Subject: Three-axis gluing machine for our rental fleet

Hello,

We rent finishing machines to small workshops that make rigid boxes and case covers. They still brush glue on by hand. We want a three-axis glue dispensing machine with two tables, so that one person can load the next piece while the last is being glued. We would take 200 a year.

Each table must take work of up to 260 by 400 mm, 120 mm tall and 10 kg, spread over it. The head should carry 5 kg, because some customers fit their own tools. It should travel over the work at 800 mm/s, and lay a half-round line 4 mm wide at 400 mm/s. The glue is cold white or yellow glue of about 1 Pa·s, and one fill should be at least 4 litres.

Customers have 220 V, 50 Hz on an IEC C13 cord, with 1,400 W to spare, and air at 6 bar in 6 mm tube. The machine gets a space 1,000 mm wide, 1,200 mm deep and 1,500 mm high, and everything that moves while it works must stay inside it. One person should be able to roll it into place, after which it must stand firm. Please keep it under 150 kg.

Our machines get hard use. Glue is spilled on them and wiped off with a wet rag, they change hands every few months, and nobody reads the handbook. Wet parts must come apart for cleaning and go back to the same place. The emergency stop has to follow IEC 60204-1, and the head must not drop when the power goes.

Building one should cost no more than 3,500 euros. The maker is a small machine builder working in sheet metal and aluminium. Its longest milling machine travels 800 mm, and there is no money for moulds or casting patterns.

Regards,
Fleet purchasing

---

**What has to move**

The axes come first. I choose a ramp of 5 m/s², which reaches 800 mm/s in 64 mm. I estimate 3.5 kg for a table with its slide, 6 kg for the cross carriage with the Z housing, and 1.6 kg for the Z slide. A loaded table is then 13.5 kg and asks 13.5 × 5 = 68 N, about 85 N with friction. The head with a 5 kg tool is about 13 kg and asks much the same.

One alternative is a bridge that travels over two fixed tables. The bridge alone would be about 17 kg, so 30 kg would move and ask 150 N before friction. It would also sweep over the operator's hands. I fix the bridge, run X along it and Z on X, and let each table travel fore and aft by itself. The price is room behind, since the tables run out past the cabinet.

Ball screws of 10 mm lead would turn at 4,800 rpm for 800 mm/s, where a stepper has little torque left. A 24-tooth pulley on a 3 mm pitch belt moves 72 mm a turn, so it needs 667 rpm. The cost limit also favours belts and closed-loop steppers over screws and servos. At 1.2 N m running torque the belt pulls 1.2 × 2π / 0.072 = 105 N, against the 85 N needed. All four axes use the same 2 N m NEMA 23 size.

Z lifts 6.6 kg, which takes 65 N of weight and 33 N of ramp. Its motor gives 140 N at 300 mm/s. A spring-applied 2 N m brake holds 175 N, 2.7 times the weight.

**Tables that stay level**

Each table runs on two 12 mm rails, 58 mm apart, with four blocks. The saddle is only 170 mm long, while the table is 490 mm. Two bars of 12 by 20 mm on edge therefore carry the 4 mm plate back to its rear fence. With 10 kg spread over the table, the 282 mm beyond the saddle sags wL⁴/8EI = 0.2 × 282⁴ / (8 × 69,000 × 16,000) = 0.14 mm. The same load heaped on the rear edge would sink it about 0.7 mm, but the email asks only for a spread load.

X runs on two 15 mm rails, 43 mm apart. If all 13 kg hung at the nozzle, about 145 mm ahead of them, the moment would be 18.5 N m, or 215 N on each of four blocks. That is light duty for a block rated at about 7.8 kN.

Polyurethane buffers stop both ends of every slide. A loaded table at its full 900 mm/s brings 0.5 × 13.5 × 0.9² = 5.5 J, and a motor that still pushes with its peak of 175 N adds 0.8 J over the 4.5 mm that they give. I estimate that a pair absorbs 5.9 J, which is 0.4 J too little. X and the tables therefore have four at each end, side by side, which absorb 11.8 J. The X carriage's edge covers only about 70% of their faces, which still leaves about 8 J for the 6.1 J that the head brings. Longer buffers would take some of the travel. Z brings only about 1.4 J, and has two.

**Glue in the wrong places**

Rails under a glue nozzle need roofs. A cover lies over each Y slide, and the saddle's 4 mm wings come out through 6 mm slots at its sides. On the bridge, the carriage reaches round a front cover, above and below it. The deck is stainless steel, which stands a wet rag.

A pot on the head would weigh about 9 kg full, nearly twice the head's allowance. So a bought five-litre pressure pot stands in the cabinet, away from the electrics in the base. A half-round line 4 mm wide has 6.3 mm² of section, and at 400 mm/s that is 2.5 ml/s. Through about 3.5 m of hose with a 6 mm bore, this loses 0.8 bar a metre, or 2.8 bar. A 4 mm bore would lose five times as much, more than the air can give. The 1.5 mm outlet takes 1.2 bar more, and the elbow and the passage round the needle about 0.6 bar.

The valve has a 4 mm needle on a PTFE seat, right above the outlet. Only about 10 mm³ of glue lies below the seat. Air on the 14 mm piston lifts with 85 N against a spring of 27 to 40 N, and the spring shuts the valve if the air fails. The yoke between the air and glue seals has a weep hole, so a worn seal shows. Dowels between the head plate and the valve bracket return the nozzle to its place after cleaning.

**Two hundred a year without moulds**

Milling the 100 by 100 by 790 mm beam from solid would start with 21 kg of aluminium. Extrusion dies spread their price over 200 machines a year, so eleven 6063 sections make the beam, uprights, base members, slide housings, saddles, covers, motor box and fascia. They bring their screw ports and walls with them. Only seats, shoulders, openings and holes are machined, and the beam fits the 800 mm travel. The 846 mm front cover has holes at its ends only, and can be turned round to drill them. Each rail is pushed against a milled shoulder, so nobody has to align it by eye.

Carriages, clamps and valve blocks are milled or sawn from 6061. The wet body and nozzle are stainless 303. The cabinet is welded from 50 by 1.5 mm steel tube with laser-cut, folded sheet, and powder coated. It rolls on four braked casters and stands on four screw feet.

**Leads, assembly and service**

Head cables, air and glue run in a drag chain of 22 links on top of the beam. Motor, encoder and signal leads unplug behind the head from three different sockets, so they can't be swapped.

Each Y slide is built on the bench, bolted to the cross members and lowered over the electrical plate. The bridge follows, then the head, chain, deck and tables. The finished upper part is bolted into the cabinet's tray from below, through the open back. The pot unplugs at its lid and lifts out by the right door.

**Against the email**

- Volume, 200 a year: not shown. The processes suit it, and need eleven extrusion dies but no mould or pattern; the dies' price and the maker's hours have to be worked out.
- Space: the 1,200 mm of depth and 1,500 mm of height are met with the cabinet's doors shut, but only without the guards that it still needs; the width isn't shown. It is 890 mm wide over the feet and about 1,345 mm high. At the left end of X the head's air tubes swing about 80 mm past the left feet, which makes 970 mm as drawn, so the machine has to stand to the right in its space. The tubes may bulge further as Z rises; how far has to be worked out, and their loops tied in if 30 mm isn't enough. From the regulator knob to a table at its rear buffers it is about 1,050 mm deep. The tables overhang the cabinet by 240 mm there.
- Mass: estimated at 135 kg without the guards and the drip cover, to be weighed.
- Work area: met, 293 by 448 mm with the nozzle kept 6 mm off the fences. That is 33 and 48 mm more than the work needs, and a screen between the tables must take no more than the 33. The fences are 12 mm high, and the nozzle can come down to 6 mm above the table, so a careless program can hit them; the controller must be set to bar that. Thin board is glued from a few millimetres up, and keeps a dry strip of about 4 mm along the two edges that lie against the fences; the buyer must say whether that will do.
- Height of work: met; the nozzle rises to 156 mm above the table, and the fixed housing clears it by 186 mm.
- Loads of 10 kg and 5 kg: the drives cover them by calculation, with 105 N against 85 N on X and Y; friction, the tables' sag and the head's sway are to be tested.
- Speed: X and Y are set for 900 mm/s; to be tested under load.
- Glue line: about 4.6 of the 6 bar by estimate, to be tested with real glue. Capacity is met with 5 litres.
- Supply: met. The two power supplies give 700 W together, about 825 of the 1,400 W at the plug. A C14 inlet takes the C13 cord, and air enters by a hand valve for 6 mm tube.
- Stop: designed as category 1. The axes ramp down in 0.18 s and 81 mm, and power drops after 0.3 s. To be tested, as is the Z brake; how far the head sinks before it grips has to be worked out from its closing time.
- Rolling and standing: casters and feet are fitted; to be tried by one person.
- Cleaning: the valve comes apart with screws and returns to dowels; repeatability to be tested.
- Hard use without a handbook: not met yet. The two pedal sockets are alike and, like the buttons, unmarked in the model; they need marks. The life of belts and seals has to be worked out.
- Spills and wet rags: missed. The deck is stainless and the slides are covered, but joints and slots aren't sealed, and the mains parts lie below them. The deck's joints need gaskets and the electrics a drip cover. How that cover clears the motors and leads, and whether the electrics stay cool under it, has to be worked out.
- Cost: not costed; parts and labour must be priced against the 3,500 euros before release. Belts, steppers, extrusions and shared drive parts serve it.

Some weak spots remain. There is no guard, so a hand loading one table is beside the other one moving, and the space behind must be closed off. It needs fixed screens at the back, at the sides and between the tables, which must be narrower because the 3 mm between them takes no screen, and before each table an interlocked door that holds it still and the head away while open. Whether an arm can reach the head round the middle screen, which has to end ahead of the head's path, whether it all fits in the 30 mm of width, 150 mm of depth and 15 kg that are left, and what it costs, has to be worked out. The nozzle hangs 265 mm below the middle of two Z blocks that are 42 mm apart, which magnifies any play between them about six times. They must be ordered with preload, which the parts list doesn't name yet. The rails' screws have only 0.5 mm of play in their holes, so the first X rail must be tried on the beam. Ten sizes of short screw clamp less than their own diameter, and are bought with a locking patch.

The model below still has no screens or interlocked doors, and an unsealed deck with no drip cover over the electrics. Both hold up its release, because each can hurt someone. The model's tables also still have their full width, with no room for a screen between them.

design.py (build123d, millimetres) builds the pieces and their assembly, and ends with product, the parts list, where each made piece names the folder of its shop programs. Its other words: bodies: what moves as one, the first standing still; joins: how the copies of a body hold; joints: a tree, each at 0 in the pose drawn; stops: copies that meet at the end of a range; loops: pins that close a linkage; couples: gears, screws, belts and cables; springs: their two ends; cables: drawn only; order: each copy with the way it comes from, and how far; show: about six seconds of the product at work; carries: the load of its use; yearly: how many are made in a year; spec: the ratings, loads, sizes and flows of such a product; drives: what moves each axis; tools: tool points with their payload. Part 1 of 5:

FILE: design.py
"""Twin-table cold-glue dispenser: an X bridge, a Z head with a needle valve and two Y tables, on a steel cabinet."""

import math
from collections import defaultdict
from contextlib import contextmanager

from build123d import *


# ---------------------------------------------------------------- sizes

CUT = Mode.SUBTRACT
PX, NX, PY, NY, PZ, NZ = (1, 0, 0), (-1, 0, 0), (0, 1, 0), (0, -1, 0), (0, 0, 1), (0, 0, -1)
SIDES = (-1, 1)


def grid(xs, ys):
    return [(x, y) for x in xs for y in ys]


def both(size, middle=0):
    return (middle - size, middle + size)


def level(z, points):
    return [(x, y, z) for x, y in points]


# Screws
PITCH = {3: 0.5, 4: 0.7, 5: 0.8, 6: 1, 8: 1.25, 10: 1, 16: 2}  # M10 is fine
CLEAR = {3: 3.4, 4: 4.5, 5: 5.5, 6: 6.6, 8: 9}
CAP_HEAD = {3: 5.5, 4: 7, 5: 8.5, 6: 10}
KEY = {3: 2.5, 4: 3, 5: 4, 6: 5}
SINK = 2.24  # ISO 10642 countersink, in diameters
CLINCH = {4: (5.4, 7.9, 2), 6: (8.7, 11, 4)}  # self-clinching nuts: shank, body and its height
CLINCH_BITE = 0.05
CLINCH_H, STUD_D, STUD_L, LUG_T = CLINCH[6][2], 4, 8, 0.8
DOWEL, BRIDGE_DOWEL, DOWEL_IN = (4, 10), (6, 30), 6  # ISO 2338, and how far the small one is pressed in
DOWEL_OUT, DOWEL_FIT, DOWEL_ROOM = DOWEL[1] - DOWEL_IN, 0.02, 1  # reamed so much under for the press, and over for the slip
DOWEL_SLOT = (5, DOWEL[0] + DOWEL_FIT, DOWEL_OUT + DOWEL_ROOM)  # length, width and depth
PIPE_D, PIPE_PITCH, PIPE_L = 13.157, 1.337, 8  # G1/4
AIR_D, GLUE_D = 6, 8  # tubes 6 x 4 and 8 x 6

# Cabinet
CABINET_W, CABINET_D, CABINET_LOW, CABINET_TOP = 860, 780, 111, 622
TUBE, TUBE_WALL, TUBE_R = 50, 1.5, 3
BAY_W, BAY_D, BAY_H = CABINET_W - 2 * TUBE, CABINET_D - 2 * TUBE, CABINET_TOP - CABINET_LOW - 2 * TUBE
POST_X, POST_Y, BAY_Z = (CABINET_W - TUBE) / 2, (CABINET_D - TUBE) / 2, (CABINET_LOW + CABINET_TOP) / 2
SILL_Z = CABINET_LOW + TUBE
TRAY_T, TRAY_RIM, FLOOR_LIP = 2, 18, 20
PANEL_T, PANEL_LIP, WELD_PLAY = 1.2, 15, 1  # what a folded sheet leaves free in the welded frame
BACK_W, BACK_H, BACK_SCREW_XS = 800, 490, (-350, 0, 350)
FLOOR_Z, FLOOR_LAP = SILL_Z + TRAY_T, 12
DOOR_W, DOOR_H, DOOR_D, DOOR_GAP = 375, 404, 20, 3
DOOR_X, DOOR_Z = BAY_W / 2 - DOOR_GAP - DOOR_W / 2, SILL_Z + DOOR_GAP + DOOR_H / 2
PIVOT_IN, PIVOT_BACK, BUSH_D, PIVOT_D = 12, 10, 8, 5  # concealed pin hinges
PIVOT_X, PIVOT_Y = DOOR_X + DOOR_W / 2 - PIVOT_IN, PIVOT_BACK - CABINET_D / 2
BUSH_SEAT, BUSH_BARB, BUSH_NECK = 8.06, 8.4, 2
DOOR_SWING, DOOR_LIP = 108, 16  # the left door's lip lies behind the right door
STAY_DOOR, STAY_FRAME = Vector(-100, 2), Vector(-130, 25)  # the stay's rivet and pin, from the right door's hinge
STAY_PIN, STAY_T, STAY_FOOT, STAY_PLATE, STAY_PLAY = 5, 2, 5, 1.5, 0.2
STAY_FOOT_SCREWS, STAY_PLATE_SCREWS = both(12), both(20)
CENTRE_POST, CENTRE_POST_T, CENTRE_POST_AT = 25, 3, (-7, -367)  # angle behind the doors' joint
LATCH_X, LATCH_CUT, LATCH_CAM_Y, LATCH_SCREW_Y = 52, (22, 78), 27, -12
CAM_T, CAM_REACH, CAM_BACK = 3, 49, CABINET_D / 2 + CENTRE_POST_AT[1] + CENTRE_POST_T + 0.3
CATCH_X, CATCH_Y, CATCH_PITCH = 110, -357, 30
CASTER_X, CASTER_Y, CASTER_TRAIL, CASTER_SWIVEL, WHEEL_D = 272, 355, 26, 20, 75
CASTER_HOLES = grid(both(36.5), both(22.5))
PAD = (100, 70, 8)
CASTER_H = CABINET_LOW - PAD[2]
FOOT_LIFT, FOOT_D, BOSS_D, BOSS_H, BOSS_SPIGOT, PLUG_T = 44, 80, 25, 13, 22, 6
HOSE_HOLE, GLUE_HOLE, GROMMET_D = (0, 322), (-350, 535), 28  # in the tray, and in the back panel
FILTER_AT, FILTER_PITCH = (-120, 520), 36
POT_AT, POT_D, POT_H = (190, -220), 180, 260  # just behind the right door
CABINET_EARTH = (300, 300)

# Base
BASE_W, BASE_H, BASE_FRONT, BASE_REAR = 790, 120, -334, 380
BASE_Z = CABINET_TOP + TRAY_T
DECK_Z, DECK_T, DECK_EDGE, DECK_FRONT = BASE_Z + BASE_H, 1.5, 386, -342
SIDE_T, SIDE_FOOT, SIDE_SHELF, SIDE_FLANGE = 20, 65, 45, 8
SLOT_ZS, SLOT_MOUTH, SLOT_LIP, SLOT_WIDE, SLOT_DEEP = (21, 101), 8.2, 2.5, 14.4, 8
SLOT_STRIP_L = 560
PORT_IN, PORT_ZS = 14.5, (38, 84)
BASE_BOLTS = grid(both(362), (-280, 300))
WAY_Y, WAY_Z = (337, 365), (46, 66)  # cable way into the uprights
CROSS_YS, CROSS_Z, CROSS_H, CROSS_L, CROSS_T = (-225, 20, 270), 76, 30, 746, 4
CROSS_SCREWS, CROSS_DOWELS = grid(both(357), both(29)), grid(both(367.5), [29])
FASCIA_LINE = [(0, 120), (-20, 120), (-60, 80), (-60, 42), (-43, 42), (-43, 0)]
FASCIA_T, FASCIA_CAP_T = 3, 2
FASCIA_FOOT, FASCIA_EARTH = 24, (265, -26)
FASCIA_L = BASE_W - 2 * FASCIA_CAP_T
FASCIA_PORTS = [(-18, 114.5), (-54.5, 76), (-54.5, 48), (-37.5, 11)]
BLOCK = (18, 12, 80)  # ties the fascia's caps to the side members
BLOCK_Z, BLOCK_TAPS = sum(PORT_ZS) / 2, both(31)
SLOPE = Plane((0, -40, 100), x_dir=PX, z_dir=(0, -1, 1))
STRIP = Plane((0, FASCIA_LINE[-1][0], 27), x_dir=PX, z_dir=NY)
GAUGE_X, GAUGE_D, REGULATOR_X, REGULATOR_D = -337, 40, -279, 30
BUTTON_XS, BUTTON_D, STOP_X, STOP_D = [146 + 50 * k for k in range(4)], 19, 345, 22
PENDANT_X, PENDANT_SHELL, PENDANT_CUT, PENDANT_PITCH = -327, (19.3, 10.7), (20.5, 11.4), 25  # D-sub 9
SOCKET_XS, SOCKET_D, ROCKER_X, ROCKER_CUT = both(196), 16, 307, (28, 22)
PANEL_PLAY = 0.5
OUTER_DECK_W = DECK_EDGE - 211.5
DECK_SCREW_YS, DECK_SCREW_IN = (-250, 50, 350), 5.5

# Rear panel and electrics
REAR_T = 1.5
FAN_AT, FAN, FAN_PITCH = (0, 70), 60, 50
INLET_AT, INLET_CUT, INLET_PITCH, INLET_DEEP = (290, 45), (28.5, 33), 40, 58  # IEC C14 with fuse drawer and filter
BREAKER_AT, BREAKER_CUT, BREAKER_DEEP = (245, 45), (22, 33.5), 58
IO_AT, IO_SHELL, IO_CUT, IO_PITCH = (-290, 45), (41.3, 10.7), (42.5, 11.4), 47  # D-sub 25
AIR_IN_AT, UNION_D, REAR_EARTH = (-70, 40), 14, (205, 30)
VENTS, VENT = grid([s * (248 + 12 * k) for s in SIDES for k in range(9)], [88]), (40, 8)
PLATE_W, PLATE_Y, PLATE_T, PLATE_LIP = 692, (-300, 290), 2, 15
PLATE_SCREWS = grid(both(338), (-270, -5, 260))
PLATE_Z = BASE_Z + SIDE_FLANGE + PLATE_T
EAR_T, EAR_OUT = 1.5, 6
MOTOR_SUPPLY, LOGIC_SUPPLY, DRIVER = (124, 225, 41), (97, 129, 30), (75, 106, 34)
CONTROLLER, MANIFOLD, AIR_SWITCH, SAFETY_RELAY = (170, 110, 28), (20, 80, 20), (30, 30, 40), (114, 99, 23)
UNITS = {
    "Motor supply": (MOTOR_SUPPLY, [(-255, -145)]),
    "Logic supply": (LOGIC_SUPPLY, [(-125, -105)]),
    "Controller": (CONTROLLER, [(35, -105)]),
    "Driver": (DRIVER, [(-280 + 88 * k, 140) for k in range(4)]),
    "Manifold": (MANIFOLD, [(75, 215)]),
    "Air switch": (AIR_SWITCH, [(75, 110)]),
    "Safety relay": (SAFETY_RELAY, [(272, -225)]),
}
BOARD, BOARD_AT, STANDOFF = (140, 90, 1.6), (230, -105), 10
BOARD_HOLES = grid((-65, 0, 65), both(40))
PLUG_XS, PLUG_Y = [s * (10 + 11.5 * k) for s in SIDES for k in range(5)[::s]], 36
BOARD_PLUGS = {
    **dict(zip(("left pedal", "y left home", "button 1", "button 2", "y right home", "button 3", "right pedal"), grid(PLUG_XS, [-PLUG_Y]))),
    **dict(zip(("supply", "controller supply", "x home", "fan", "air switch", "z driver"), grid(PLUG_XS, [PLUG_Y]))),
    **dict(zip(("relay", "head"), grid([PLUG_XS[-2]], both(PLUG_Y)))),
    "controller": (0, 0),
}
DIN_AT, DIN_L, DIN_PITCH = (225, 150), 200, 184  # EN 60715 rail, 35 x 7.5
CONTACTOR_X, TERMINALS_X = 5, -57
PLATE_EARTHS = [(300, 250), (250, 265), (110, 262)]
CONTACTOR, TERMINALS = (45, 76, 72), (62, 56, 48)
AXES = ("x", "y left", "y right", "z")
TERMINAL_STEP, SOCKET_DEEP = 12, 4


def end_sockets(size, z, front, rear):
    """A unit's sockets by name: the mouth, and the way in which it opens."""
    return {name: ((x, s * size[1] / 2, z), (0, s, 0)) for s, row in zip(SIDES, (front, rear)) for name, x in row.items()}


SOCKETS = {
    "Motor supply": end_sockets(MOTOR_SUPPLY, 18, {}, {"mains": 0, "out": 40}),
    "Logic supply": end_sockets(LOGIC_SUPPLY, 11, {}, {"mains": -25, "out": 25}),
    "Controller": end_sockets(CONTROLLER, 10, {"pendant": -60, "supply": 60}, {**{axis: 15 * k - 70 for k, axis in enumerate(AXES)}, "signals": 25, "board": 60}),
    "Driver": end_sockets(DRIVER, 13, {"steps": -22, "brake": 0, "supply": 22}, {"motor": -22, "encoder": 22}),
    "Manifold": {name: ((0, 18 * k - 27, MANIFOLD[2]), PZ) for k, name in enumerate(("switch", "regulator", "head", "in"))},
    "Air switch": end_sockets(AIR_SWITCH, 20, {"contact": 0}, {"air": 0}),
    "Safety relay": {name: ((x, y, SAFETY_RELAY[2]), PZ) for name, (x, y) in zip(("reset", "board", "stop", "contactor"), grid((15, 45), both(38)))},
    "Contactor": end_sockets(CONTACTOR, 30, {"in": -10, "coil": 12}, {"out": -10}),
    "Terminals": end_sockets(TERMINALS, 22, {"motor supply": -15, "logic supply": -5, "mains": 5, "earth": 15, "fascia": 25}, {"plate": -25, **{axis: 10 * k - 15 for k, axis in enumerate(AXES)}, "48 V": 25}),
}

# Belt drives. Each is drawn with x along the travel and z up from the plate that carries its motor.
TEETH, BELT_PITCH, PULLEY_D, BELT_BACK, FLANGE_D = 24, 3, 22.16, 1.22, 27  # HTD 3M
LEAD = TEETH * BELT_PITCH
BELT_W, Z_BELT_W, BELT_Z = 15, 10, 2
MOUNT_T = 6
MOTOR, MOTOR_PILOT, MOTOR_FLANGE, SHAFT_D, SHAFT_FLAT = 57, 38.1, 5, 8, 3.5  # NEMA 23
MOTOR_HOLES = grid(both(47.14 / 2), both(47.14 / 2))
MOTOR_L, BRAKE_L, ENCODER_L, SHAFT_L, Z_SHAFT_L = 76, 38, 19, 24, 20
MOTOR_SOCKET, SOCKET_BORE = 62, 7  # behind the motor's face
BEARING, BEARING_SEAT = (8, 16, 5), 15.99  # 688
LEAD_IN, SLEEVE, SLEEVE_HOLE = 0.5, (4, 7.4, 6), 7
AXLE_STEP, AXLE_FOOT, AXLE_SHOULDER, AXLE_BORE, IDLER_BORE = 4.5, 13, 10.2, 5.3, 14
IDLER_SLOT = (16.5, 8.5)
SLIDER, ANCHOR, ANCHOR_OUT, ANCHOR_HOLES = (22, 16, 8), (8, 25, 8), 23, both(7)
CLAMP_L, CLAMP_WALL, CLAMP_BASE, GRIP_T = 40, 5, 2.8, 5.5
GRIP_PLAY = 0.3  # behind the grip, which slides in with the belt before its set screws close it
CLAMP_IN, Z_CLAMP_IN, CLAMP_SCREWS, GRIP_SCREWS, FLAG_SCREWS = -3.5, -6, both(15), both(4), both(9.5)
CLAMP_TOP = BELT_Z + BELT_W + 3
FLAG_REACH, FLAG_W, FLAG_T, FLAG_Z = 63, 8, 1, 10.5
FLAG_KNEE, FLAG_STEP, FLAG_BEND = -21.5, 4, 30  # a joggle just past the clamp's end
SENSOR, SENSOR_HOLES, SENSOR_BASE = (26, 12.6, 14), both(9.5), 3
SENSOR_WAY, SENSOR_CHEEK, X_SENSOR_H = 22, 4.4, 24
BUFFER_D, BUFFER_H, BUFFER_STUD, BUFFER_STUD_L, BUFFER_CRUSH = 12, 12, 4, 6, 4.5
RUN_OUT, Z_RUN_OUT = 8, 4  # from the controller's limits to the buffers

# Profile rails: width, height, hole pitch, screw, counterbore and its depth; block length, width, top, underside, holes and their depth
RAIL_12, BLOCK_12 = (12, 8, 25, 3, 6, 4.5), (45, 27, 13, 3, grid(both(10), both(10)), 3.5)  # MGN12H
RAIL_15, BLOCK_15 = (15, 12.5, 60, 4, 7.5, 5.3), (57, 34, 24, 4.5, grid(both(13), both(13)), 6)  # EGH15CA
SHORT_BLOCK = (40, 34, 24, 4.5, grid([0], both(13)), 6)  # EGH15SA
BLOCK_15_XS = both(29)
SHOULDER_W, SHOULDER_H = 3, 2  # each rail, and one row of blocks on each slide, is pushed against a milled shoulder
SEAT_STOCK = 0.5  # milled off the extruded rail seats

# Y slides
Y_X, Y_FLOOR, Y_ENDS, Y_W, Y_TOP = 151, 736, (-340, BASE_REAR), 120, 35
Y_WALL, Y_GAP, Y_END_T, Y_LEDGE = 19, 6, 2, 12
Y_RAIL_Y, Y_RAIL_Z, Y_RAIL_L, Y_BLOCK_XS = 29, 7, 640, both(57.5)
Y_SEAT = (Y_RAIL_Y - RAIL_12[0] / 2, 37)
Y_POSE, Y_RANGE = -145, (-58, 408)  # within the controller's limits, the nozzle runs from the rear fence to 450 ahead of it
Y_RAIL_X = Y_POSE + sum(Y_RANGE) / 2
Y_RAIL_SCREWS = [Y_RAIL_X + RAIL_12[2] * k for k in range(-12, 13, 3)]
Y_PULLEY, Y_IDLER = 345, -291
Y_SENSOR = (Y_POSE + Y_RANGE[0] - (CLAMP_L + SENSOR[0]) / 2 - BUFFER_CRUSH - 1.5, CLAMP_IN - FLAG_T / 2 + FLAG_STEP)
Y_SENSOR_WAY = (Y_SENSOR[0] - SENSOR_WAY, Y_SENSOR[1] + SENSOR_CHEEK)
Y_FEET, Y_DOWELS = grid(CROSS_YS, both(44)), grid(CROSS_YS[::2], [0])
Y_HOUSING_PORT, Y_COVER_PORT = (50, 14.5), (55, 31)
SADDLE_L, SADDLE_W, SADDLE_BAR, SADDLE_Z, SADDLE_TOP = 170, 148, 12, Y_RAIL_Z + BLOCK_12[2], 40
SADDLE_T, WING_T, SADDLE_SUNK, SADDLE_FOOT = 10, 4, 3, 6
SADDLE_SCREWS = [(x + u, y + v) for x, y in grid(Y_BLOCK_XS, both(Y_RAIL_Y)) for u, v in BLOCK_12[4]]
SADDLE_SHOULDER = Y_RAIL_Y + BLOCK_12[1] / 2
END_STOP, END_STOP_NOTCH, END_STOP_SUNK, Y_BUFFERS = (15, 80, 24), (48, 12.5), 6, grid((-21, -7, 7, 21), [19])  # between pulley and cover
END_STOP_SCREWS = grid([-END_STOP[0] / 2], both(31))
END_STOP_XS = [Y_POSE + end + s * (SADDLE_L / 2 + BUFFER_H) for s, end in zip(SIDES, Y_RANGE)]
# Two bearers carry each table to its rear fence: under 10 kg its far corners sink less than 0.2
BEARER_X, BEARER_Y, BEARER_W, BEARER_BOLTS, BEARER_SUNK = (-SADDLE_L / 2, 355), 70, 12, both(70), 6
TABLE_SCREW_XS = (-45, 0, 45, 200, 335)
TABLE_SCREWS = grid(TABLE_SCREW_XS, both(BEARER_Y))
TABLE_L, TABLE_W, TABLE_T, TABLE_GAP, TABLE_BACK = 490, 310, 4, 3, 122
TABLE_OUT = (TABLE_W + TABLE_GAP) / 2 - Y_X
FENCE_W, FENCE_H, SIDE_FENCE_L, FENCE_IN = 8, 12, 412, 3
SIDE_FENCE_SCREWS, REAR_FENCE_SCREWS = (-180, 0, 180), (-125, 0, 125)

# Bridge. The beam is drawn with x along it, y up and z forward from its web.
BEAM_H, BEAM_WALL, BEAM_Y, BEAM_Z = 100, 3, 330, 1142
WEB_Y = 341
BEAM_FRONT, BEAM_BACK = WEB_Y - BEAM_Y + 50, WEB_Y - BEAM_Y - 50
BRIDGE_BOLT_YS, BRIDGE_BOLT_ZS = (-38, 0, 38), both(44)
UPRIGHT_T, UPRIGHT_W, UPRIGHT_IN, UPRIGHT_OUT = 30, 100, 5, 3
BRIDGE_SLEEVE = (5.3, 8, UPRIGHT_T - UPRIGHT_IN)  # carries a bolt across the upright's cell
UPRIGHT_H = BEAM_Z + BEAM_H / 2 - BASE_Z
UPRIGHT_CAP_T, UPRIGHT_CAP_SCREWS = 1.5, grid([6], both(14))
TOP_WAY_Y, TOP_WAY_Z, WAY_DEEP = (348, 374), (1150, 1178), 11
UPRIGHT_WAYS = [([y - BEAM_Y for y in ys], zs) for ys, zs in ((WAY_Y, WAY_Z), (TOP_WAY_Y, [z - BASE_Z for z in TOP_WAY_Z]))]
HOOD_WAY = ((-14.5, -5.5), [z - BASE_Z for z in (1128, 1162)])  # from the left upright into the X motor's hood
GLUE_X, CLIP_ZS, CLIP_ARM, CLIP_T = -418.5, (780, 1040), 11, 0.8  # the glue hose behind the left upright
BEAM_DOWELS = grid(both(31.5), [WEB_Y - BEAM_Y])
X_POSE, X_TRAVEL = 50, 640
X_RANGE = both(X_TRAVEL / 2, -X_POSE)
X_RAIL_Y, X_RAIL_Z, X_RAIL_L, X_PULLEY, X_IDLER = 21.5, 27.5, 780, -360, 369
X_RAIL_SCREWS = [RAIL_15[2] * k for k in range(-6, 7)]
X_BUFFERS = grid((-21, -7, 7, 21), [54])  # in the uprights
X_BLOCK_TOP = X_RAIL_Z + BLOCK_15[2]
CARRIAGE_L, CARRIAGE_FACE, CARRIAGE_TOP, CARRIAGE_LEG = 100, 59, 81, (40, 46)
CARRIAGE_NOSE = (BASE_W - X_TRAVEL) / 2 - BUFFER_H  # the plate ends beyond its blocks, and meets the buffers
CARRIAGE_RIB = (BLOCK_15[1] / 2 - X_RAIL_Y, 4)
CARRIAGE_SCREWS = [(x + u, y + v) for x, y in grid(BLOCK_15_XS, both(X_RAIL_Y)) for u, v in BLOCK_15[4]]
CARRIAGE_TAPS, CARRIAGE_DOWELS, CARRIAGE_SUNK = grid(both(33), both(47)), [(20 * s, 47 * s) for s in SIDES], 3.5
POST_W, X_FLAG_Z = 8, 27.5
X_COVER_L, X_COVER_H, X_COVER_D, X_COVER_SCREWS = 846, 78, 10, grid(both(417), both(22.5))
COVER_FLUTES, COVER_FLUTE_PITCH, COVER_FLUTE = 8, 4.5, (1.5, 0.4)
MOTOR_WINDOW, HOOD, HOOD_X, HOOD_T, HOOD_FOOT = 60, (87, 70, 66), -368.5, 1.5, 15
HOOD_SCREWS = grid(both(18), both(44))
KEY_SLOT = (both(7, X_IDLER - 57), both(23))  # a hexagon key reaches the jack screw from behind
BEAM_WAY_X, BEAM_WAY_Y = (-332, -315), (347, 377)

# Drag chain
LINK, LINK_H, LINK_W, LINK_BEND, LINK_STOP = 40, 24, 48, 36, 38
LOWER_LINKS, UPPER_LINKS = 13, 4
CHAIN_START = (-296, 355, BEAM_Z + BEAM_H / 2 + LINK_H / 2)
CHAIN_R = LINK / 2 / math.sin(math.radians(LINK_BEND / 2))
LINK_ANGLES = [0] * LOWER_LINKS + [LINK_BEND * (k + 0.5) for k in range(180 // LINK_BEND)] + [180] * UPPER_LINKS
END_L, END_FLOOR, END_SCREWS, MOVING_END_SCREWS = 36, 2.5, grid([-11], both(11)), grid((14, 28), [0])

# Head. Drawn with x to the right, y up and z forward from the Z housing's floor.
HEAD_Y, HEAD_Z, HEAD_W = WEB_Y - CARRIAGE_TOP - MOUNT_T, 1150, 104
Z_ENDS, Z_WALL, Z_WALL_TOP, Z_CAP_T, Z_CAP_FRONT = (-178, 184), 4, 40, 6, 47.5
Z_RANGE = (-94, 64)
Z_RAIL_L, Z_RAIL_Y, Z_BLOCK_YS = 252, -23, both(21, -9)
Z_RAIL_SCREWS = [Z_RAIL_Y + RAIL_15[2] * k for k in range(-2, 3)]
Z_BUFFERS = grid(both(34), [27])  # in the bottom cap and in the motor mount
Z_PULLEY, Z_IDLER, Z_DRIVE = 133, -162.5, 32
Z_SEAT, Z_SLOT_L, Z_MOTOR_WINDOW = 23, 14, (both(MOTOR / 2 + 1), (Z_PULLEY - MOTOR / 2 - 1, Z_ENDS[1] + 10))
Z_PORTS, BOX_PORTS = grid(both(45.5), (-0.5, 18)), grid(both(45.5), (-12, -56))
BOX_BACK, BOX_WALL, BOX_REAR, BOX_LOW, BOX_FLOOR_SCREWS = -65, 3, 6, 86, both(36.5)
# The Z motor's brake and encoder stand out through the box's rear wall, under a hood that carries the head's sockets
BOX_WINDOW = ((-41, 30), (BOX_LOW - 10, Z_PULLEY + MOTOR / 2 + 1))
TAIL_X, TAIL_BACK = (HOOD_T - HEAD_W / 2, BOX_WINDOW[0][1]), Z_DRIVE - MOUNT_T - MOTOR_L - BRAKE_L - ENCODER_L - 2
TAIL_PLAY = 0.4  # what the folded hood leaves free beside its end plates and behind the box
TAIL_SCREW_XS, ROOF_SCREW_XS, HEAD_SOCKET_D = (-36, 16), (-28, -4, 20), 12
HEAD_SOCKETS, HEAD_UNION = {"motor": (14, 95), "encoder": (-38, 99), "signals": (-38, 123)}, (-38, 147)
Z_MOUNT_W, Z_MOUNT_H, Z_MOUNT_LEG = 80, 60, 10
Z_MOUNT_SCREWS = grid(both(35), both(14, Z_PULLEY))
Z_TENSIONER, Z_TENSIONER_SCREWS, Z_JACK = ((-25, 7), both(8), (0, 29.5)), (-18, 2), (-8, 15)
Z_SENSOR, Z_FLAG_Y, Z_FLAG_SCREWS = (-26, 75), (-11, 17), grid([-34], (-5, 11))
SLIDE_Y = (Z_ENDS[0] + BUFFER_H - Z_RANGE[0], Z_PULLEY - Z_MOUNT_H / 2 - BUFFER_H - Z_RANGE[1])  # its ends meet the buffers
SLIDE_LEG_Y, SLIDE_LEG, SLIDE_T, SLIDE_TOP, SLIDE_NOTCH, SLIDE_CORNER = (5, 65), (42.3, 47.3), 7, 52, (26, -50), 2
SLIDE_SCREWS = [(v, y + u) for y in Z_BLOCK_YS for u, v in SHORT_BLOCK[4]]
SLIDE_SHOULDER = (SHORT_BLOCK[1] / 2, SHORT_BLOCK[1] / 2 + SHOULDER_W)
Z_COVER_W, Z_COVER_T, Z_COVER_SCREWS = 82, 2, both(19)
HEAD_PLATE_T, HEAD_PLATE_Y, NECK_W, NECK_Y, NECK_TIP = 8, (-47, 69), 54, (-213, -185), 30
HEAD_BOLTS, HEAD_DOWELS, HEAD_SPARES = (grid(both(47), ys) for ys in ((20, 56), [38], [-16]))
BADGE, BADGE_R, BADGE_T, BADGE_Y, BADGE_SCREWS = 86, 12, 1, 13, grid(both(34.5), both(34.5))
SOLENOID, SOLENOID_AT, SOLENOID_PORTS, SOLENOID_SCREWS = (16, 80, 30), (131, -31), (100, 115), (94, 128)
SHELF_L, SHELF_T = 30, 3

# Valve, drawn upright from the nozzle's tip
VALVE_Y, VALVE_Z, VALVE_W, VALVE_BACK, STROKE = 157, 876, 22, 17, 2
WET_Z, YOKE_Z, CYLINDER_Z, CAP_Z, CAP_T = 27, 53, 70, 109, 4
NEEDLE_D, NEEDLE_TIP, STEM_BORE, NOZZLE_BORE, ORIFICE, ORIFICE_L = 4, 1, 4.2, 6, 1.5, 4
SEAT_D, SEAT_BORE, SEAT_PRESS, SEAT_Z = 5, 1.5, 0.08, 7  # PTFE, with a cone of 90 degrees: 2.5 MPa from the spring, 11 with air
BORE_D, BORE_Z, PISTON_Z, PISTON_H, PILOT_D, PILOT_H, GLAND_D = 14, 79, 86, 8, 10, 2, 6.4
PILOT_DEEP = PILOT_H + 0.3  # the yoke bears on its shoulders only
TIES, CAP_SCREWS = [(7.5, 7.5), (-7.5, -7.5)], [(-7.5, 7.5), (7.5, -7.5)]
AIR_PORT_ZS, GLUE_PORT_Z, GLUE_PORT, VALVE_SCREW_ZS = (82.5, 101), 41.5, 8, (80, 102)
SPRING_D, SPRING_WIRE, SPRING_L, SPRING_FREE = 10, 1.2, 12, 16  # 27 N shut, 40 N open: it shuts the valve if the air fails
NEEDLE_THREAD, PISTON_HOLE, SCREW_SEAL = 5.6, 7.3, (4.1, 9, 1)
NEEDLE_FLATS, NEEDLE_FLAT_Z = 3.2, (PISTON_Z - 5, PISTON_Z - 1)  # for a spanner; they never enter a seal
BRACKET_W, BRACKET_T, BRACKET_Z, BRACKET_BOLTS = 36, 10, (65, 141), grid(both(10), [124])
BRACKET_DOWELS = grid([11], (72, 135))  # the valve goes back to the same tool point after cleaning
YOKE_D, PISTON_GROOVE, CAP_SEAL, NOZZLE_SEAL, NOZZLE_THREAD, NOZZLE_HEX_Z, CHAMBER_DEEP = 17, 11.5, (16.8, 0.8), (10.8, 2), 9, 15, 20
SEAL_LEAD, SEAL_LEAD_ANGLE = 0.8, 20  # lead-in for the nozzle's O-ring, ISO 3601-2
RELIEF_D, RELIEF_Z = 14.5, 97.5
BRACKET_BACK = HEAD_Y - SLIDE_TOP - HEAD_PLATE_T - VALVE_Y
POINT = math.tan(math.radians(31))  # rise of a drill's point


# ---------------------------------------------------------------- features


def block(x, y, z, mode=Mode.ADD):
    """A box between the given pairs of coordinates."""
    with Locations((sum(x) / 2, sum(y) / 2, sum(z) / 2)):
        Box(abs(x[1] - x[0]), abs(y[1] - y[0]), abs(z[1] - z[0]), mode=mode)


def rect(x, y, r=0, mode=Mode.ADD):
    """A rectangle between the given pairs of coordinates."""
    size = abs(x[1] - x[0]), abs(y[1] - y[0])
    with Locations((sum(x) / 2, sum(y) / 2)):
        RectangleRounded(*size, r, mode=mode) if r else Rectangle(*size, mode=mode)


def outline(points, mode=Mode.ADD):
    """A polygon through the points, whichever way they run."""
    area = sum(a[0] * b[1] - b[0] * a[1] for a, b in zip(points, [*points[1:], points[0]]))
    Polygon(*(points if area > 0 else points[::-1]), align=None, mode=mode)


def rods(points, way, d, length, mode=Mode.ADD):
    with Locations(*[Plane(p, z_dir=way) for p in points]):
        Cylinder(d / 2, length, align=(Align.CENTER, Align.CENTER, Align.MIN), mode=mode)


def holes(points, way, d, depth, bore=None, sink=None):
    """Holes from the points along way; bore is a counterbore's diameter and depth, sink the screw of a countersink."""
    rods(points, way, d, depth, CUT)
    if bore:
        rods(points, way, *bore, CUT)
    if sink:
        with Locations(*[Plane(p, z_dir=way) for p in points]):
            Cone(SINK * sink / 2, d / 2, (SINK * sink - d) / 2, align=(Align.CENTER, Align.CENTER, Align.MIN), mode=CUT)


def dowel_seats(points, way, depth=DOWEL_IN + DOWEL_ROOM, dowel=DOWEL):
    """Reamed holes into which dowels are pressed."""
    holes(points, way, dowel[0] - DOWEL_FIT, depth)


def dowel_holes(points, way, depth=DOWEL_OUT + DOWEL_ROOM, dowel=DOWEL):
    """Reamed holes that slip over dowels."""
    holes(points, way, dowel[0] + DOWEL_FIT, depth)


def dowel_slot(point, way, along):
    """Takes the second dowel of a pair: close across, and free along the line to the first."""
    length, width, depth = DOWEL_SLOT
    with BuildSketch(Plane(point, x_dir=along, z_dir=way), mode=Mode.PRIVATE) as slot:
        SlotOverall(length, width)
    extrude(slot.sketch, depth, dir=way, mode=CUT)


def lead_in(point, way, d):
    """A chamfer at a bore's mouth."""
    with Locations(Plane(point, z_dir=way)):
        Cone(d / 2 + LEAD_IN, d / 2, LEAD_IN, align=(Align.CENTER, Align.CENTER, Align.MIN), mode=CUT)


def turned(points, mode=Mode.ADD):
    """A body of revolution about z, from (radius, z) points."""
    with BuildSketch(Plane.XZ, mode=Mode.PRIVATE) as half:
        outline(points)
    revolve(half.sketch, Axis.Z, mode=mode)


def hexagon(flats, z, mode=Mode.ADD):
    with BuildSketch(Plane.XY.offset(z[0]), mode=Mode.PRIVATE) as shape:
        RegularPolygon(flats / 2, 6, major_radius=False)
    extrude(shape.sketch, z[1] - z[0], dir=PZ, mode=mode)


def slab(x, y, z, r, mode=Mode.ADD):
    """A box with its upright corners rounded."""
    with BuildSketch(Plane.XY.offset(z[0]), mode=Mode.PRIVATE) as shape:
        rect(x, y, r)
    extrude(shape.sketch, z[1] - z[0], dir=PZ, mode=mode)


def drawn(section, plane, span, mode=Mode.ADD):
    """A section laid on the plane and run along the axis that is square to it."""
    way = Vector(*(abs(v) for v in plane.z_dir))
    extrude(Pos(way * span[0]) * (plane * section), span[1] - span[0], dir=way, mode=mode)


def channel(width, height, t):
    """The section of a sheet bent to a U, with an inside radius of one thickness."""
    with BuildSketch(mode=Mode.PRIVATE) as section:
        rect(both(width / 2), (0, 2 * height), 2 * t)
        rect(both(width / 2 - t), (t, 2 * height), t, CUT)
        rect(both(width), (height, 3 * height), mode=CUT)
    return section.sketch


def pan(width, depth, height, t):
    """A sheet with its four edges folded up, and its corners relieved and closed."""
    for plane, across, along in ((Plane.YZ, depth, width), (Plane.XZ, width, depth)):
        drawn(channel(across, height, t), plane, both(along / 2 - 2.5 * t))
    for s in SIDES:
        block(both(width / 2 - t - 0.15), (s * depth / 2, s * (depth / 2 - t)), (3 * t, height))
        block((s * width / 2, s * (width / 2 - t)), both(depth / 2 - t - 0.15), (3 * t, height))


def square_tube(length):
    with BuildSketch(mode=Mode.PRIVATE) as section:
        RectangleRounded(TUBE, TUBE, TUBE_R)
        RectangleRounded(TUBE - 2 * TUBE_WALL, TUBE - 2 * TUBE_WALL, TUBE_R - TUBE_WALL, mode=CUT)
    drawn(section.sketch, Plane.YZ, both(length / 2))


def drive_openings(pulley, idler, reach):
    """The motor's pilot bore and taps, the idler's slot and the anchor's holes, in a plate below z = 0."""
    holes([(pulley, 0, 0)], NZ, MOTOR_PILOT + 0.1, MOUNT_T)
    lead_in((pulley, 0, -MOUNT_T), PZ, MOTOR_PILOT + 0.1)
    holes([(pulley + x, y, -MOUNT_T) for x, y in MOTOR_HOLES], PZ, 4, reach)
    with BuildSketch(mode=Mode.PRIVATE) as slot:
        with Locations((idler, 0)):
            SlotOverall(*IDLER_SLOT)
    extrude(slot.sketch, -MOUNT_T, mode=CUT)
    holes(level(0, grid([idler - ANCHOR_OUT], ANCHOR_HOLES)), NZ, CLEAR[4], MOUNT_T, sink=4)


def ears(size):
    """Where the two screws of a unit on the electrical plate lie."""
    return [(0, y) for y in both(size[1] / 2 + EAR_OUT)]


def chain_pins():
    """The drag chain's pins, from its fixed end."""
    pins = [Vector(CHAIN_START)]
    for angle in LINK_ANGLES:
        pins.append(pins[-1] + Vector(math.cos(math.radians(angle)), 0, math.sin(math.radians(angle))) * LINK)
    return pins


CHAIN_END = (chain_pins()[-1].X - X_POSE, chain_pins()[-1].Z - LINK_H / 2 - HEAD_Z, HEAD_Y - CHAIN_START[1])  # on the head, under the last pin
ROOF_Y = CHAIN_END[1] - SHELF_T


# ---------------------------------------------------------------- cabinet


def make_post():
    with BuildPart() as post:
        square_tube(CABINET_TOP - CABINET_LOW - PLUG_T)
    return post.part


def make_front_rail():
    with BuildPart() as rail:
        square_tube(BAY_W)
        holes(level(TUBE / 2, grid(both(PIVOT_X), [PIVOT_Y + POST_Y])), NZ, BUSH_D, TUBE_WALL)
        pilots = [s * CATCH_X + x for s in SIDES for x in both(CATCH_PITCH / 2)]
        holes(level(TUBE / 2, grid(pilots, [CATCH_Y + POST_Y])), NZ, 2.8, TUBE_WALL)
        pilots = [s * (PIVOT_X + STAY_FRAME.X) + x for s in SIDES for x in STAY_PLATE_SCREWS]
        holes(level(TUBE / 2, grid(pilots, [PIVOT_Y + STAY_FRAME.Y + POST_Y])), NZ, 2.8, TUBE_WALL)
    return rail.part


def make_centre_post():
    """The latch's cam turns behind it."""
    with BuildPart() as post:
        with BuildSketch():
            rect((0, CENTRE_POST), (0, CENTRE_POST_T))
            rect((0, CENTRE_POST_T), (0, CENTRE_POST))
        extrude(amount=BAY_H)
    return post.part


def make_rear_rail():
    with BuildPart() as rail:
        square_tube(BAY_W)
        holes([(x, TUBE / 2, 0) for x in BACK_SCREW_XS], NY, 2.8, TUBE_WALL)
    return rail.part


def make_side_rail():
    with BuildPart() as rail:
        square_tube(BAY_D)
        holes([(0, 0, TUBE / 2)], NZ, 4.5, TUBE_WALL)  # weld vent
    return rail.part


def make_tray():
    """The cabinet's top, with a rim that stands up round the robot."""
    with BuildPart() as tray:
        pan(CABINET_W, CABINET_D, TRAY_RIM, TRAY_T)
        holes(level(0, BASE_BOLTS), PZ, 10, TRAY_T)
        holes(level(0, [HOSE_HOLE]), PZ, GROMMET_D, TRAY_T)
        holes(level(0, [CABINET_EARTH]), PZ, STUD_D, TRAY_T)
    return tray.part


def make_floor():
    """Laps on the side rails; its front and rear edges are folded down."""
    depth = BAY_D - 2 * WELD_PLAY
    with BuildPart() as floor:
        drawn(channel(depth, FLOOR_LIP, TRAY_T), Plane.YZ, both(BAY_W / 2 - WELD_PLAY))
        block(both(BAY_W / 2 + FLOOR_LAP), both(depth / 2 - 2.5 * TRAY_T), (0, TRAY_T))
    return floor.part


def make_side_panel():
    with BuildPart() as panel:
        pan(BAY_D - WELD_PLAY, BAY_H - WELD_PLAY, PANEL_LIP, PANEL_T)
    return panel.part


BACK_SCREWS = grid(BACK_SCREW_XS, both((BAY_H + TUBE) / 2))


def make_back_panel():
    with BuildPart() as panel:
        slab(both(BACK_W / 2), both(BACK_H / 2), (0, PANEL_T), 5)
        holes(level(0, BACK_SCREWS), PZ, 4, PANEL_T)
        holes(level(0, grid(both(FILTER_PITCH / 2, FILTER_AT[0]), [FILTER_AT[1] - BAY_Z])), PZ, CLEAR[4], PANEL_T)
        holes([(GLUE_HOLE[0], GLUE_HOLE[1] - BAY_Z, 0)], PZ, GROMMET_D, PANEL_T)
    return panel.part


def stay_screws(side):
    """On the door's top edge."""
    return [(side * (DOOR_W / 2 - PIVOT_IN + STAY_DOOR.X) + x, -DOOR_H / 2, PIVOT_BACK + STAY_DOOR.Y) for x in STAY_FOOT_SCREWS]


def door_leaf(side):
    pan(DOOR_W, DOOR_H, DOOR_D, PANEL_T)
    for s in SIDES:
        holes([(side * (DOOR_W / 2 - PIVOT_IN), s * DOOR_H / 2, PIVOT_BACK)], (0, -s, 0), CLINCH[6][0] - CLINCH_BITE, PANEL_T)
    holes(stay_screws(side), PY, CLEAR[3], PANEL_T)


def make_left_door():
    """The right door shuts over its lip, and so holds it."""
    edge, t, back = DOOR_W / 2, PANEL_T, DOOR_D + 2 * PANEL_T
    with BuildPart() as door:
        door_leaf(-1)
        with BuildSketch(Plane.XZ):
            rect((edge - t, DOOR_W), (0, back), 2 * t)
            rect((edge, DOOR_W + t), (-t, back - t), t, CUT)
            rect((0, edge + DOOR_LIP), (DOOR_D, back), mode=Mode.INTERSECT)
        extrude(amount=DOOR_H / 2 - 2.5 * t, both=True)
    return door.part


def make_right_door():
    with BuildPart() as door:
        door_leaf(1)
        slab(both(LATCH_CUT[0] / 2, LATCH_X - DOOR_X), both(LATCH_CUT[1] / 2), (0, PANEL_T), 1, CUT)
    return door.part


def make_hinge_pin():
    """Screws through a nut in the door's edge, and stands out into the bush."""
    r, grip = PIVOT_D / 2 - 0.1, CLINCH_H + 1
    with BuildPart() as pin:
        hexagon(10, (0, 4))
        turned([(0, 0), (2.3, 0), (2.3, -1.6), (3, -1.6), (3, 0.6 - grip), (r, -grip), (r, -12.5), (r - 0.5, -13), (0, -13)])
    return pin.part


def make_hinge_bush():
    """A barb holds it behind the tube's wall."""
    r, barb = BUSH_SEAT / 2, BUSH_BARB / 2
    with BuildPart() as bush:
        turned([(PIVOT_D / 2, DOOR_GAP), (7, DOOR_GAP), (7, 0), (r, 0), (r, -BUSH_NECK), (barb, -BUSH_NECK), (barb - 0.6, -5), (PIVOT_D / 2, -5)])
    return bush.part


def make_caster_pad():
    with BuildPart() as pad:
        slab(both(PAD[0] / 2), both(PAD[1] / 2), (0, PAD[2]), 4)
        holes(level(0, CASTER_HOLES), PZ, 8, PAD[2])
    return pad.part


def make_foot_plug():
    """Butts on the post's end; the seam is dressed flush."""
    with BuildPart() as plug:
        slab(both(TUBE / 2), both(TUBE / 2), (0, PLUG_T), TUBE_R)
        holes([(0, 0, 0)], PZ, BOSS_SPIGOT + 0.4, PLUG_T)
    return plug.part


def make_foot_boss():
    r, s = BOSS_D / 2, BOSS_SPIGOT / 2
    with BuildPart() as boss:
        turned([(0, -BOSS_H), (r, -BOSS_H), (r, 0), (s, 0), (s, PLUG_T - 0.5), (s - 0.5, PLUG_T), (0, PLUG_T)])
        holes([(0, 0, PLUG_T)], NZ, 16, BOSS_H + PLUG_T)
    return boss.part


# ---------------------------------------------------------------- base


def side_section():
    """Seen from the front on the right; x = 0 is the outer face."""
    with BuildSketch(mode=Mode.PRIVATE) as section:
        rect((-SIDE_T, 0), (0, BASE_H))
        fillet(section.vertices().group_by(Axis.Y)[-1].sort_by(Axis.X)[-1], 6)
        rect((-SIDE_T, DECK_EDGE - BASE_W / 2 + 0.3), (BASE_H - DECK_T, BASE_H), mode=CUT)
        rect((-SIDE_FOOT, 0), (0, SIDE_FLANGE))
        rect((-SIDE_SHELF, 0), (CROSS_Z - SIDE_FLANGE, CROSS_Z))
        rect((3 - SIDE_T, -3), (PORT_ZS[0] + 6, PORT_ZS[1] - 6), 1, CUT)
        for z in SLOT_ZS:
            rect((-SLOT_LIP, 0), both(SLOT_MOUTH / 2, z), mode=CUT)
            rect((-SLOT_DEEP, -SLOT_LIP), both(SLOT_WIDE / 2, z), mode=CUT)
            rect((3 - SIDE_T, -SLOT_DEEP - 3), both(11, z), 1, CUT)
    return section.sketch


def make_right_side_member():
    edge = BASE_W / 2
    with BuildPart() as member:
        drawn(side_section(), Plane.XZ, (BASE_FRONT, BASE_REAR))
        with BuildSketch(Plane.YZ):
            rect(WAY_Y, WAY_Z, 6.5)
        extrude(amount=-SIDE_T, mode=CUT)
        holes([(-PORT_IN, BASE_FRONT, z) for z in PORT_ZS], PY, 5, 14)
        holes([(-PORT_IN, BASE_REAR, z) for z in PORT_ZS], NY, 4, 11)
        holes([(x - edge, y, 0) for x, y in BASE_BOLTS if x > 0], PZ, 8, SIDE_FLANGE)
        holes([(x - edge, y, 0) for x, y in PLATE_SCREWS if x > 0], PZ, 4, SIDE_FLANGE)
        holes([(x - edge, cross + y, CROSS_Z) for x, y in CROSS_SCREWS if x > 0 for cross in CROSS_YS], NZ, 6, SIDE_FLANGE)
        dowel_seats([(x - edge, cross + y, CROSS_Z) for x, y in CROSS_DOWELS if x > 0 for cross in CROSS_YS[::2]], NZ, SIDE_FLANGE)
        dowel_seats([(0, BEAM_Y, z) for z in PORT_ZS], NX, SIDE_T, BRIDGE_DOWEL)
        holes([(DECK_EDGE - DECK_SCREW_IN - edge, DECK_SCREW_YS[-1], BASE_H - DECK_T)], NZ, 3, 8)
    return member.part


def make_left_side_member():
    return mirror(make_right_side_member(), Plane.YZ)


def cross_section():
    with BuildSketch(mode=Mode.PRIVATE) as section:
        rect(both(38), (0, CROSS_T))
        rect(both(18), (0, CROSS_H))
        rect(both(18 - CROSS_T), (-CROSS_H, CROSS_H - CROSS_T), 2, CUT)
        fillet(section.vertices().group_by(Axis.Y)[-1], 3)
    return section.sketch


def make_cross_member():
    with BuildPart() as member:
        drawn(cross_section(), Plane.YZ, both(CROSS_L / 2))
        holes(level(0, CROSS_SCREWS), PZ, CLEAR[6], CROSS_T)
        holes([(s * Y_X + y, 0, CROSS_H) for s in SIDES for x, y in Y_FEET if x == CROSS_YS[0]], NZ, CLEAR[5], CROSS_T)
        dowel_holes(level(0, CROSS_DOWELS), PZ, CROSS_T)
        dowel_holes(level(CROSS_H, grid(both(Y_X), [0])), NZ, CROSS_T)
    return member.part


def fascia_section():
    t, (top, crest, knee, chin, neck, foot) = FASCIA_T, FASCIA_LINE
    mitre = t * math.tan(math.radians(22.5))
    inside = [(foot[0] + FASCIA_FOOT, 0), (foot[0] + FASCIA_FOOT, t), (foot[0] + t, t), (neck[0] + t, neck[1] + t), (chin[0] + t, chin[1] + t),
              (knee[0] + t, knee[1] - mitre), (crest[0] + mitre, crest[1] - t), (top[0], top[1] - t)]
    with BuildSketch(mode=Mode.PRIVATE) as section:
        outline(FASCIA_LINE + inside)
        with Locations(*FASCIA_PORTS):
            Circle(4)
    return section.sketch


def make_fascia():
    round_holes = [(GAUGE_X, GAUGE_D), (REGULATOR_X, REGULATOR_D), (STOP_X, STOP_D), *[(x, BUTTON_D) for x in BUTTON_XS]]
    with BuildPart() as fascia:
        drawn(fascia_section(), Plane.YZ, both(FASCIA_L / 2))
        with BuildSketch(SLOPE):
            for x, d in round_holes:
                with Locations((x, 0)):
                    Circle((d + PANEL_PLAY) / 2)
        extrude(amount=-FASCIA_T, mode=CUT)
        with BuildSketch(STRIP):
            with Locations(*[(x, 0) for x in SOCKET_XS]):
                Circle((SOCKET_D + PANEL_PLAY) / 2)
            for x, (w, h) in ((PENDANT_X, PENDANT_CUT), (ROCKER_X, ROCKER_CUT)):
                rect(both(w / 2, x), both(h / 2), 2.6)
        extrude(amount=-FASCIA_T - 4, mode=CUT)
        holes([STRIP.from_local_coords((x, 0)) for x in both(PENDANT_PITCH / 2, PENDANT_X)], PY, 3, FASCIA_T)
        holes(level(0, [FASCIA_EARTH]), PZ, STUD_D, FASCIA_T)
        for s in SIDES:
            holes([(s * FASCIA_L / 2, y, z) for y, z in FASCIA_PORTS], (-s, 0, 0), 3, 9)
    return fascia.part


def make_fascia_cap():
    back = BASE_FRONT - DECK_FRONT
    with BuildPart() as cap:
        with BuildSketch(Plane.YZ):
            outline([(back, BASE_H), *FASCIA_LINE[1:], (back, 0)])
            with Locations(*FASCIA_PORTS, *[(back - BLOCK[1] / 2, BLOCK_Z + z) for z in BLOCK_TAPS]):
                Circle(CLEAR[3] / 2, mode=CUT)
        extrude(amount=FASCIA_CAP_T)
    return cap.part


def make_fascia_block():
    w, d, h = BLOCK
    with BuildPart() as piece:
        block((-w, 0), (-d, 0), both(h / 2))
        holes([(FASCIA_CAP_T - PORT_IN, 0, z - BLOCK_Z) for z in PORT_ZS], NY, CLEAR[5], d)
        holes([(0, -d / 2, z) for z in BLOCK_TAPS], NX, 3, 9)
    return piece.part


def deck_sheet(width, screws):
    with BuildPart() as sheet:
        block(both(width / 2), (DECK_FRONT, BASE_REAR + REAR_T), both(DECK_T / 2))
        holes(level(DECK_T / 2, screws), NZ, CLEAR[3], DECK_T)
    return sheet.part

MIDDLE_DECK_W = 2 * Y_X - Y_W - 1
MIDDLE_DECK_SCREWS = grid(both(MIDDLE_DECK_W / 2 - DECK_SCREW_IN), DECK_SCREW_YS)
OUTER_DECK_SCREWS = [*grid([DECK_SCREW_IN - OUTER_DECK_W / 2], DECK_SCREW_YS), (OUTER_DECK_W / 2 - DECK_SCREW_IN, DECK_SCREW_YS[-1])]


def make_middle_deck():
    return deck_sheet(MIDDLE_DECK_W, MIDDLE_DECK_SCREWS)


def make_outer_deck():
    return deck_sheet(OUTER_DECK_W, OUTER_DECK_SCREWS)


REAR_SCREWS = grid(both(BASE_W / 2 - PORT_IN), PORT_ZS)
FAN_SCREWS = grid(both(FAN_PITCH / 2, FAN_AT[0]), both(FAN_PITCH / 2, FAN_AT[1]))


def make_rear_panel():
    with BuildPart() as panel:
        with BuildSketch(Plane.XZ):
            rect(both(BASE_W / 2), (0, BASE_H - DECK_T))
            for s in SIDES:
                rect(both(Y_W / 2 + 0.5, s * Y_X), (Y_FLOOR - MOUNT_T - BASE_Z - 0.5, BASE_H), mode=CUT)
            with Locations(*REAR_SCREWS, *FAN_SCREWS):
                Circle(CLEAR[4] / 2, mode=CUT)
            with Locations(*VENTS):
                SlotOverall(*VENT, rotation=90, mode=CUT)
            for k in range(-2, 3):
                with Locations((FAN_AT[0] + 10 * k, FAN_AT[1])):
                    SlotOverall(56 - 5 * k**2, VENT[1], rotation=90, mode=CUT)
            with Locations(AIR_IN_AT):
                Circle((UNION_D + PANEL_PLAY) / 2, mode=CUT)
            for (x, z), (w, h), corner in ((INLET_AT, INLET_CUT, 2.6), (IO_AT, IO_CUT, 2.6), (BREAKER_AT, BREAKER_CUT, 1)):
                rect(both(w / 2, x), both(h / 2, z), corner, CUT)
            with Locations(*grid(both(INLET_PITCH / 2, INLET_AT[0]), [INLET_AT[1]])):
                Circle(CLEAR[3] / 2, mode=CUT)
            with Locations(IO_AT):
                SlotCenterToCenter(IO_PITCH, 3.2, mode=CUT)
            with Locations(REAR_EARTH):
                Circle(STUD_D / 2, mode=CUT)
        extrude(amount=-REAR_T)
    return panel.part


UNIT_SCREWS = [(x + u, y + v) for size, spots in UNITS.values() for x, y in spots for u, v in ears(size)]
DIN_SCREWS = grid(both(DIN_PITCH / 2, DIN_AT[0]), [DIN_AT[1]])
BOARD_POSTS = [(BOARD_AT[0] + x, BOARD_AT[1] + y) for x, y in BOARD_HOLES]


def make_electrical_plate():
    with BuildPart() as plate:
        drawn(Pos(sum(PLATE_Y) / 2, 0) * channel(PLATE_Y[1] - PLATE_Y[0], PLATE_LIP, PLATE_T), Plane.YZ, both(PLATE_W / 2))
        holes(level(0, PLATE_SCREWS), PZ, CLEAR[4], PLATE_T)
        holes(level(0, UNIT_SCREWS + DIN_SCREWS), PZ, CLINCH[4][0], PLATE_T)
        holes(level(0, PLATE_EARTHS), PZ, STUD_D, PLATE_T)
        holes(level(0, BOARD_POSTS), PZ, 4.2, PLATE_T)
    return plate.part


def make_interface_board():
    with BuildPart() as board:
        block(both(BOARD[0] / 2), both(BOARD[1] / 2), (0, BOARD[2]))
        holes(level(0, BOARD_HOLES), PZ, 3.2, BOARD[2])
    return board.part


# ---------------------------------------------------------------- drive parts


def make_idler_axle():
    r, top = BEARING[0] / 2, AXLE_STEP + 2 * BEARING[2] - 0.2
    with BuildPart() as axle:
        turned([(0, 0), (AXLE_FOOT / 2, 0), (AXLE_FOOT / 2, 2), (AXLE_SHOULDER / 2, 2), (AXLE_SHOULDER / 2, AXLE_STEP), (r, AXLE_STEP), (r, top - 0.3), (r - 0.3, top), (0, top)])
        holes([(0, 0, 0)], PZ, AXLE_BORE, top)
    return axle.part


def make_tension_slider():
    l, w, t = SLIDER
    with BuildPart() as slider:
        block((-w / 2, l - w / 2), both(w / 2), (-t, 0))
        holes([(0, 0, 0)], NZ, 5, t)
        holes([(l - w / 2, 0, -t / 2)], NX, 4, 9.5)
    return slider.part


def jack_anchor(bore):
    l, w, t = ANCHOR
    with BuildPart() as anchor:
        block(both(l / 2), both(w / 2), (-t, 0))
        holes(level(0, grid([0], ANCHOR_HOLES)), NZ, 4, t)
        holes([(l / 2, 0, -t / 2)], NX, bore, l)
    return anchor.part


def make_tension_anchor():
    """Y's jack screw passes through it, and draws the slider."""
    return jack_anchor(CLEAR[4])


def make_jack_block():
    """X's jack screw is threaded in it, and pushes the slider."""
    return jack_anchor(4)


GRIP_Y = PULLEY_D / 2 - GRIP_T
CHANNEL_Y = GRIP_Y - GRIP_PLAY
CLAMP_OUT = PULLEY_D / 2 + BELT_BACK + CLAMP_WALL


def clamp_jaws(inner, z, slot_z, belt):
    """A channel in which two set screws press the toothed grip on the belt."""
    block(both(CLAMP_L / 2), (inner, CLAMP_OUT), z)
    block(both(CLAMP_L), (CHANNEL_Y, CLAMP_OUT - CLAMP_WALL), slot_z, CUT)
    holes([(x, inner, BELT_Z + belt / 2) for x in GRIP_SCREWS], PY, 4, CHANNEL_Y - inner)


def make_belt_clamp():
    low = BELT_Z - 0.5
    with BuildPart() as clamp:
        clamp_jaws(CLAMP_IN, (low, CLAMP_TOP), (0, CLAMP_TOP - CLAMP_BASE), BELT_W)
        holes(level(CLAMP_TOP, grid(CLAMP_SCREWS, [0])), NZ, 4, CLAMP_TOP - low)
        holes([(x, CLAMP_IN, FLAG_Z) for x in FLAG_SCREWS], PY, 3, CHANNEL_Y - CLAMP_IN)
    return clamp.part


Z_CLAMP_Z = (SHORT_BLOCK[2] + SLIDE_T - Z_DRIVE, BELT_Z + Z_BELT_W + 0.5)


def make_z_belt_clamp():
    low, top = Z_CLAMP_Z
    with BuildPart() as clamp:
        clamp_jaws(Z_CLAMP_IN, Z_CLAMP_Z, (low + CLAMP_BASE, top), Z_BELT_W)
        holes(level(top, grid(CLAMP_SCREWS, [0])), NZ, CLEAR[4], top - low, sink=4)
    return clamp.part


def make_flag():
    """Its blade runs midway between the belt's two runs, where the sensor stands clear of their teeth."""
    t, ends, bend = FLAG_T, (-FLAG_REACH, FLAG_SCREWS[1] + 5), math.radians(FLAG_BEND)
    under = [(FLAG_KNEE, 0), (FLAG_KNEE - FLAG_STEP / math.tan(bend), -FLAG_STEP)]
    over = [(x - t * math.tan(bend / 2), z + t) for x, z in under]
    with BuildPart() as flag:
        with BuildSketch(Plane.XZ) as side:
            outline([(ends[1], 0), *under, (ends[0], -FLAG_STEP), (ends[0], t - FLAG_STEP), *over[::-1], (ends[1], t)])
            for knee, r in zip(under + over, (t, 2 * t, 2 * t, t)):
                fillet(side.vertices().sort_by_distance(knee)[0], r)
        extrude(amount=FLAG_W / 2, both=True)
        fillet(flag.edges().filter_by(Axis.Z), 1)
        holes(level(0, grid(FLAG_SCREWS, [0])), PZ, CLEAR[3], FLAG_T)
    return flag.part


# ---------------------------------------------------------------- Y slides


def y_housing_section(stock=0):
    half, (port_y, port_z) = Y_W / 2, Y_HOUSING_PORT
    ledge = DECK_Z - DECK_T - Y_FLOOR
    with BuildSketch(mode=Mode.PRIVATE) as section:
        rect((0, half), (-MOUNT_T, 0))
        rect(Y_SEAT, (0, Y_RAIL_Z + stock))
        rect((Y_SEAT[0] - SHOULDER_W, Y_SEAT[0] + stock), (0, Y_RAIL_Z + SHOULDER_H))
        rect((half - 4, half), (0, Y_WALL))
        rect((port_y - 4, half), (2 * port_z - Y_WALL, Y_WALL))
        rect((half, half + Y_LEDGE), (ledge - 5, ledge))
        mirror(about=Plane.YZ)
    return section.sketch


def make_y_housing():
    with BuildPart() as housing:
        drawn(y_housing_section(), Plane.YZ, Y_ENDS)
        drive_openings(Y_PULLEY, Y_IDLER, MOUNT_T + 3)
        holes(level(Y_RAIL_Z, grid(Y_RAIL_SCREWS, both(Y_RAIL_Y))), NZ, 3, MOUNT_T + Y_RAIL_Z)
        holes([(end - s * x, y, Y_RAIL_Z) for s, end in zip(SIDES, END_STOP_XS) for x, y in END_STOP_SCREWS], NZ, 6, MOUNT_T + Y_RAIL_Z)
        dowel_seats(level(0, Y_DOWELS), NZ, MOUNT_T)
        holes(level(-MOUNT_T, Y_FEET), PZ, 5, MOUNT_T)
        holes(level(0, grid(both(SENSOR_HOLES[1], Y_SENSOR[0]), [Y_SENSOR[1]])), NZ, 3, MOUNT_T)
        holes([(*Y_SENSOR_WAY, 0)], NZ, SLEEVE_HOLE, MOUNT_T)
        holes(level(DECK_Z - DECK_T - Y_FLOOR, grid(DECK_SCREW_YS, both(Y_W / 2 + 0.5 + DECK_SCREW_IN))), NZ, 3, 5)
        for x, way in zip(Y_ENDS, (PX, NX)):
            holes([(x, y, Y_HOUSING_PORT[1]) for y in both(Y_HOUSING_PORT[0])], way, 4, 11)
    return housing.part


def y_cover_section():
    half, (port_y, port_z) = Y_W / 2, Y_COVER_PORT
    with BuildSketch(mode=Mode.PRIVATE) as section:
        rect(both(half), (Y_WALL + Y_GAP, Y_TOP))
        fillet(section.vertices().group_by(Axis.Y)[-1], 1.5)
        rect(both(half - 2), (0, port_z - 3.5), mode=CUT)
        rect(both(port_y - 3.5), (0, Y_TOP - 2), 1, CUT)
    return section.sketch


def make_y_cover():
    with BuildPart() as cover:
        drawn(y_cover_section(), Plane.YZ, Y_ENDS)
        for x, way in zip(Y_ENDS, (PX, NX)):
            holes([(x, y, Y_COVER_PORT[1]) for y in both(Y_COVER_PORT[0])], way, 3, 9)
    return cover.part
